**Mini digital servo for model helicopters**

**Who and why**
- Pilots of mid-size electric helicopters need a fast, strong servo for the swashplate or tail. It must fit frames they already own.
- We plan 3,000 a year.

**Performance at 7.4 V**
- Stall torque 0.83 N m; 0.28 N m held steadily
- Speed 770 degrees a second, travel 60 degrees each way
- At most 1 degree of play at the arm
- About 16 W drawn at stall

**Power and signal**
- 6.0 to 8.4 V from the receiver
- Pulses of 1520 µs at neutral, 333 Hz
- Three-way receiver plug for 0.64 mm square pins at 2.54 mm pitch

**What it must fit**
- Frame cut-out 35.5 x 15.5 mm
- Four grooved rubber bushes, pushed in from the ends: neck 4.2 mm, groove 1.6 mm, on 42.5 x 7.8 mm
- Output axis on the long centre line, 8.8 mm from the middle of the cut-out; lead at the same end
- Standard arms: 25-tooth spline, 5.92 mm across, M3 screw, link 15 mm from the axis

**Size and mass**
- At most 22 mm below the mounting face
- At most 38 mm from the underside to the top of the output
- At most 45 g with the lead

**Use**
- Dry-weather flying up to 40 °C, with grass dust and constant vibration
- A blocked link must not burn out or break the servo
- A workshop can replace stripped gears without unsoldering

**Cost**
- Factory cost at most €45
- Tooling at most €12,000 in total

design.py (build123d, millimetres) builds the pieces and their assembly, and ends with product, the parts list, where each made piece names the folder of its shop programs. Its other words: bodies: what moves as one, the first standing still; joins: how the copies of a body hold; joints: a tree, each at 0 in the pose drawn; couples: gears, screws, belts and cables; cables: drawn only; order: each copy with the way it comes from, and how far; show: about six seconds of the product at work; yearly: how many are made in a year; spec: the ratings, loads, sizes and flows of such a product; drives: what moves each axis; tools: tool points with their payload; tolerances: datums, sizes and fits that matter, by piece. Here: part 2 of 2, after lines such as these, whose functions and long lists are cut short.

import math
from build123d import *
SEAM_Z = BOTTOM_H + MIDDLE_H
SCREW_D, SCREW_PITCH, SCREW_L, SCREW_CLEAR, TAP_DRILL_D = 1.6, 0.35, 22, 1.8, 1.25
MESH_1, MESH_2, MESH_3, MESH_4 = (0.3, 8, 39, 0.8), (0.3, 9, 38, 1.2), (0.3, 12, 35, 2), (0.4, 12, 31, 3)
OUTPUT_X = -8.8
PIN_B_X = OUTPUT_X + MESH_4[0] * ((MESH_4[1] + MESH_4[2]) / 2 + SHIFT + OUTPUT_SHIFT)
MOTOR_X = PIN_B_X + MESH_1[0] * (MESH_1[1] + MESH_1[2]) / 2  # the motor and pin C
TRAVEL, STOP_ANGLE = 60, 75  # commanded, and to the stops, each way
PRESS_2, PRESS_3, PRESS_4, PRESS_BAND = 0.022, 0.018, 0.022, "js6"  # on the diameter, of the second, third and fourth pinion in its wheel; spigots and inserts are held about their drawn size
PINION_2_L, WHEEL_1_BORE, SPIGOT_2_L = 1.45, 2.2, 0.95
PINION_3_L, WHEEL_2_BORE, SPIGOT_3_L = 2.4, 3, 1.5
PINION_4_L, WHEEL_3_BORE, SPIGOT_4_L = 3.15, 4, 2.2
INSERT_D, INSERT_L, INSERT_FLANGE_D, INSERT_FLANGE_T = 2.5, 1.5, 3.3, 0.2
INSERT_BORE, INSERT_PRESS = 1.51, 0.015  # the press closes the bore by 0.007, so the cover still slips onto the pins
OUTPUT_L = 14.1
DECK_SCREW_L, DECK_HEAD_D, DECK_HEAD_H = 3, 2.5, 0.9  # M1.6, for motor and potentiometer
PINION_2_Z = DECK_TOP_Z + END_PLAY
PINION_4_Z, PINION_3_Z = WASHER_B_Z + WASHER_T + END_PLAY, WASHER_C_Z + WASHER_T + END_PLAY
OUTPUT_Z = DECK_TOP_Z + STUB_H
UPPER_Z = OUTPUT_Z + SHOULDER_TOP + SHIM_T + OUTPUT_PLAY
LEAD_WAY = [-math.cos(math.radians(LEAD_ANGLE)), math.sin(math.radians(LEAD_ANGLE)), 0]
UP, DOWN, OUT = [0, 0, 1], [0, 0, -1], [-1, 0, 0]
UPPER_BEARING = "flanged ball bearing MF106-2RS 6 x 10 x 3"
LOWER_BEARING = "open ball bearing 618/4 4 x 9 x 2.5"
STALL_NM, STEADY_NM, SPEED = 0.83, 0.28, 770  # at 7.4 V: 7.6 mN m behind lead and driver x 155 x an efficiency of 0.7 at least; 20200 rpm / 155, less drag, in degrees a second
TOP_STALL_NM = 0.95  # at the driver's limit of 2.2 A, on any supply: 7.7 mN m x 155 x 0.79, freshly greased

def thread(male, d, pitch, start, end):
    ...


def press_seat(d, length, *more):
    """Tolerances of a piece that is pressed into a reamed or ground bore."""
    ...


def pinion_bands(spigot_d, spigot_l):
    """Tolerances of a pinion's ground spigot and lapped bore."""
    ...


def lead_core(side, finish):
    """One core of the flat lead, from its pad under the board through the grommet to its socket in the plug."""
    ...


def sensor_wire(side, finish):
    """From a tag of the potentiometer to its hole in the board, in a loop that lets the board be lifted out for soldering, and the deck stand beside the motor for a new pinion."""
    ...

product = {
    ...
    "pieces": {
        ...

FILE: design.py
        "Upper bearing outer ring": {"bought": UPPER_BEARING, "material": "bearing steel 100Cr6", "finish": "chrome", "grams": 0.5},
        "Upper bearing seals": {"bought": UPPER_BEARING, "material": "bearing steel 100Cr6", "finish": "black rubber", "grams": 0.15},
        "Upper bearing inner ring": {"bought": UPPER_BEARING, "material": "bearing steel 100Cr6", "finish": "steel", "grams": 0.15},
        "Lower bearing outer ring": {"bought": LOWER_BEARING, "material": "bearing steel 100Cr6", "finish": "steel", "grams": 0.45},
        "Lower bearing inner ring": {"bought": LOWER_BEARING, "material": "bearing steel 100Cr6", "finish": "steel", "grams": 0.17},
        "Output shim": {"bought": "precision shim washer 6 x 7 x 0.2, from a set in steps of 0.05", "material": "stainless spring steel 301", "finish": "steel", "grams": 0.02},
        "Thrust washer": {"bought": "miniature thrust washer 1.55 x 2.2 x 0.1, phosphor bronze", "material": "phosphor bronze", "finish": "bronze", "grams": 0.002},
        "Long gear pin": {"bought": "needle roller 1.5 x 10.8 DIN 5402, hardened and ground", "material": "bearing steel 100Cr6", "finish": "steel", "grams": 0.15},
        "Short gear pin": {"bought": "needle roller 1.5 x 6.8 DIN 5402, hardened and ground", "material": "bearing steel 100Cr6", "finish": "steel", "grams": 0.09},
        # All eight screws go in with thread locker, which is no piece
        "Case screw": {"bought": "long pan head screw M1.6 x 22, cross recess", "material": "steel", "finish": "blackened steel", "grams": 0.35,
                       "threads": [thread(True, SCREW_D, SCREW_PITCH, [0, 0, 0], [0, 0, -SCREW_L])]},
        "Deck screw": {"bought": "precision screw M1.6 x 3, head 2.5, cross recess", "material": "steel", "finish": "steel", "grams": 0.07,
                       "threads": [thread(True, SCREW_D, SCREW_PITCH, [0, 0, 0], [0, 0, -DECK_SCREW_L])]},
        "Plug": {"bought": "JR plug for supply and signal, 3 gold-plated sockets at 2.54 mm, 8.4 V 3 A", "material": "PA6", "finish": "black plastic", "grams": 0.6},
    },
    "bodies": {
        "frame": ["Middle case-1"],
        "output": ["Output gear-1", "Sensor coupler-1", "Potentiometer shaft-1", "Lower bearing outer ring-1", "Upper bearing inner ring-1", "Output shim-1"],
        "third gear": ["Third wheel-1", "Fourth pinion-1"],
        "second gear": ["Second wheel-1", "Third pinion-1"],
        "first gear": ["First wheel-1", "Second pinion-1"],
        "rotor": ["Motor rotor-1", "Motor pinion-1"],
    },
    "joins": [
        ["Long gear pin-1", "Gear deck-1", "press"], ["Short gear pin-1", "Gear deck-1", "press"],
        ["Pin insert-1", "Top cover-1", "press"], ["Pin insert-2", "Top cover-1", "press"],
        ["Motor pinion-1", "Motor rotor-1", "press"], ["Second pinion-1", "First wheel-1", "press"],
        ["Third pinion-1", "Second wheel-1", "press"], ["Fourth pinion-1", "Third wheel-1", "press"],
        ["Sensor coupler-1", "Output gear-1", "press"], ["Potentiometer shaft-1", "Sensor coupler-1", "press"],
        ["Lower bearing outer ring-1", "Output gear-1", "press"], ["Upper bearing outer ring-1", "Top cover-1", "press"],
        ["Upper bearing inner ring-1", "Output gear-1", "press"],  # a push fit by hand; the balls hold the ring in its bearing
        ["Motor driver-1", "Control board-1", "solder"], ["Motor can-1", "Control board-1", "solder"],
    ],
    "tolerances": {
        "Second pinion": pinion_bands(WHEEL_1_BORE + PRESS_2, SPIGOT_2_L),
        "Third pinion": pinion_bands(WHEEL_2_BORE + PRESS_3, SPIGOT_3_L),
        "Fourth pinion": pinion_bands(WHEEL_3_BORE + PRESS_4, SPIGOT_4_L),
        "Pin insert": press_seat(INSERT_D + INSERT_PRESS, INSERT_L),
    },
    "joints": [
        {"name": "output", "type": "hinge", "on": "frame", "moves": "output", "at": [OUTPUT_X, 0, UPPER_Z], "axis": UP, "range": [-TRAVEL, TRAVEL]},
        {"name": "third gear", "type": "hinge", "on": "frame", "moves": "third gear", "at": [PIN_B_X, 0, PINION_4_Z], "axis": UP},
        {"name": "second gear", "type": "hinge", "on": "frame", "moves": "second gear", "at": [MOTOR_X, 0, PINION_3_Z], "axis": UP},
        {"name": "first gear", "type": "hinge", "on": "frame", "moves": "first gear", "at": [PIN_B_X, 0, PINION_2_Z], "axis": UP},
        {"name": "rotor", "type": "hinge", "on": "frame", "moves": "rotor", "at": [MOTOR_X, 0, SEAM_Z], "axis": UP},
    ],
    "couples": [
        {"follows": "third gear", "drive": "output", "ratio": -MESH_4[2] / MESH_4[1], "between": ["Fourth pinion-1", "Output gear-1"]},
        {"follows": "second gear", "drive": "third gear", "ratio": -MESH_3[2] / MESH_3[1], "between": ["Third pinion-1", "Third wheel-1"]},
        {"follows": "first gear", "drive": "second gear", "ratio": -MESH_2[2] / MESH_2[1], "between": ["Second pinion-1", "Second wheel-1"]},
        {"follows": "rotor", "drive": "first gear", "ratio": -MESH_1[2] / MESH_1[1], "between": ["Motor pinion-1", "First wheel-1"]},
    ],
    "drives": [{"joint": "output", "by": ["Motor can-1", "Motor rotor-1"], "rated": STEADY_NM, "peak": STALL_NM, "speed": SPEED}],
    "tools": [{"on": "Output gear-1", "at": [OUTPUT_X, 0, OUTPUT_Z + OUTPUT_L], "payload_kg": 1.9}],
    # Rail VBAT: 6.0 to 8.4 V from the receiver, by the plug (3 A) and the red and black cores (26 AWG) to J1; 2.2 A at most.
    # Its 1.1 A of ripple stay in a polymer capacitor (100 uF, 1.9 A) and two ceramic ones (22 uF) beside the driver.
    # Rail +3V3: regulator U2 on the board, 15 mA, for the controller U1 and the potentiometer.
    # Motor: driver U3 (4 A, 0.24 ohm; it drives its own gates, with dead time, and shuts down when hot or shorted), pulsed at 20 kHz; the motor's tags are soldered in at M1.
    # Stall: U3 limits the current to 2.2 A by R1 and reports it to U1, which after 0.5 s there (20 K in the winding) falls back to 0.75 A. The firmware is no piece
    # Potentiometer: three wires to RV1 (3.3 V, wiper, ground); the wiper reaches U1's converter through 1k and 100 nF.
    # Command: the white core, 1520 us at neutral and 333 Hz, to U1's timer through 2k2 with a 10k pull-down.
    # It has no brake, fan or stop button: without pulses U1 lets both of U3's inputs fall, and the bridge opens.
    "cables": [
        lead_core(-1, "black plastic"), lead_core(0, "#d8222a plastic"), lead_core(1, "white plastic"),
        sensor_wire(-1, "black plastic"), sensor_wire(0, "white plastic"), sensor_wire(1, "#d8222a plastic"),
    ],
    "order": [
        # Each compound gear's bore is lapped to size at the bench, after hardening and once its wheel is pressed on
        {"group": "first gear", "steps": [{"put": ["First wheel-1"]}, {"put": ["Second pinion-1"], "from": UP, "travel": 3}]},
        {"group": "second gear", "steps": [{"put": ["Second wheel-1"]}, {"put": ["Third pinion-1"], "from": UP, "travel": 4}]},
        {"group": "third gear", "steps": [{"put": ["Fourth pinion-1"]}, {"put": ["Third wheel-1"], "from": UP, "travel": 4}]},
        {"group": "motor", "steps": [{"put": ["Motor can-1", "Motor rotor-1"]}, {"put": ["Motor pinion-1"], "from": UP, "travel": 4}]},  # flush with the shaft, whose far end is supported
        {"group": "output", "steps": [{"put": ["Output gear-1"]}, {"put": ["Sensor coupler-1"], "from": DOWN, "travel": 7},
                                      {"put": ["Lower bearing inner ring-1", "Lower bearing outer ring-1"], "from": DOWN, "travel": 5}]},
        {"group": "cover", "steps": [{"put": ["Top cover-1"]}, {"put": ["Pin insert-1", "Pin insert-2"], "from": DOWN, "travel": 14},
                                     {"put": ["Upper bearing inner ring-1", "Upper bearing outer ring-1", "Upper bearing seals-1"], "from": DOWN, "travel": 14}]},
        {"group": "board", "steps": [{"put": ["Control board-1"]}, {"put": ["Motor driver-1"], "from": DOWN, "travel": 4}]},
        # Synthetic gear grease with PTFE goes into each gear's bore, on both pins, on every thrust face and on all four meshes; it is no piece
        {"group": "deck", "steps": [
            {"put": ["Gear deck-1"]},
            {"put": ["@first gear"], "from": [0, -1, 0], "travel": 15},
            {"put": ["Long gear pin-1", "Short gear pin-1"], "from": UP, "travel": 10},
            {"put": ["@motor"], "from": DOWN, "travel": 8},
            {"put": ["Deck screw-1", "Deck screw-2"], "from": UP, "travel": 14},
            {"put": ["Potentiometer body-1", "Potentiometer shaft-1"], "from": DOWN, "travel": 24},
            {"put": ["Deck screw-3", "Deck screw-4"], "from": DOWN, "travel": 16}]},
        {"put": ["Middle case-1"]},
        {"put": ["@deck"], "from": UP, "travel": 18},
        {"put": ["Thrust washer-1", "Thrust washer-2"], "from": UP, "travel": 10},
        {"put": ["@second gear"], "from": UP, "travel": 10},
        {"put": ["@output"], "from": UP, "travel": 10},  # at neutral, with the potentiometer set to mid-track on its meter
        {"put": ["@third gear"], "from": UP, "travel": 15},
        {"put": ["Output shim-1"], "from": UP, "travel": 10},  # picked by gauging the shoulder over the deck, and the bearing in the cover
        {"put": ["@cover"], "from": UP, "travel": 20},
        {"put": ["@board"], "from": DOWN, "travel": 6},
        {"put": ["Grommet-1"], "from": DOWN, "travel": 6},  # it is threaded on the lead before the cores are soldered
        {"put": ["Thermal pad-1"], "from": DOWN, "travel": 4},
        {"put": ["Bottom cover-1"], "from": DOWN, "travel": 6},
        {"put": [f"Case screw-{k}" for k in (1, 2, 3, 4)], "from": DOWN, "travel": 26},
        {"put": ["Plug-1"], "from": LEAD_WAY, "travel": 10},  # it comes crimped on the lead
    ],
    "show": [
        {"move": {"output": TRAVEL}, "seconds": 1},
        {"move": {"output": -TRAVEL}, "seconds": 1.8},
        {"move": {"output": TRAVEL / 2}, "seconds": 1.2},
        {"move": {"output": -TRAVEL / 2}, "seconds": 1},
        {"move": {"output": 0}, "seconds": 1},
    ],
    "spec": {
        "size": [None, None, OUTPUT_Z + OUTPUT_L], "grams": 39,
        "volts": 7.4, "watts": 16, "mates": [["Output gear-1", "M3"]],
        "loads": [{"joint": "output", "newton_metres": TOP_STALL_NM}],
    },
}
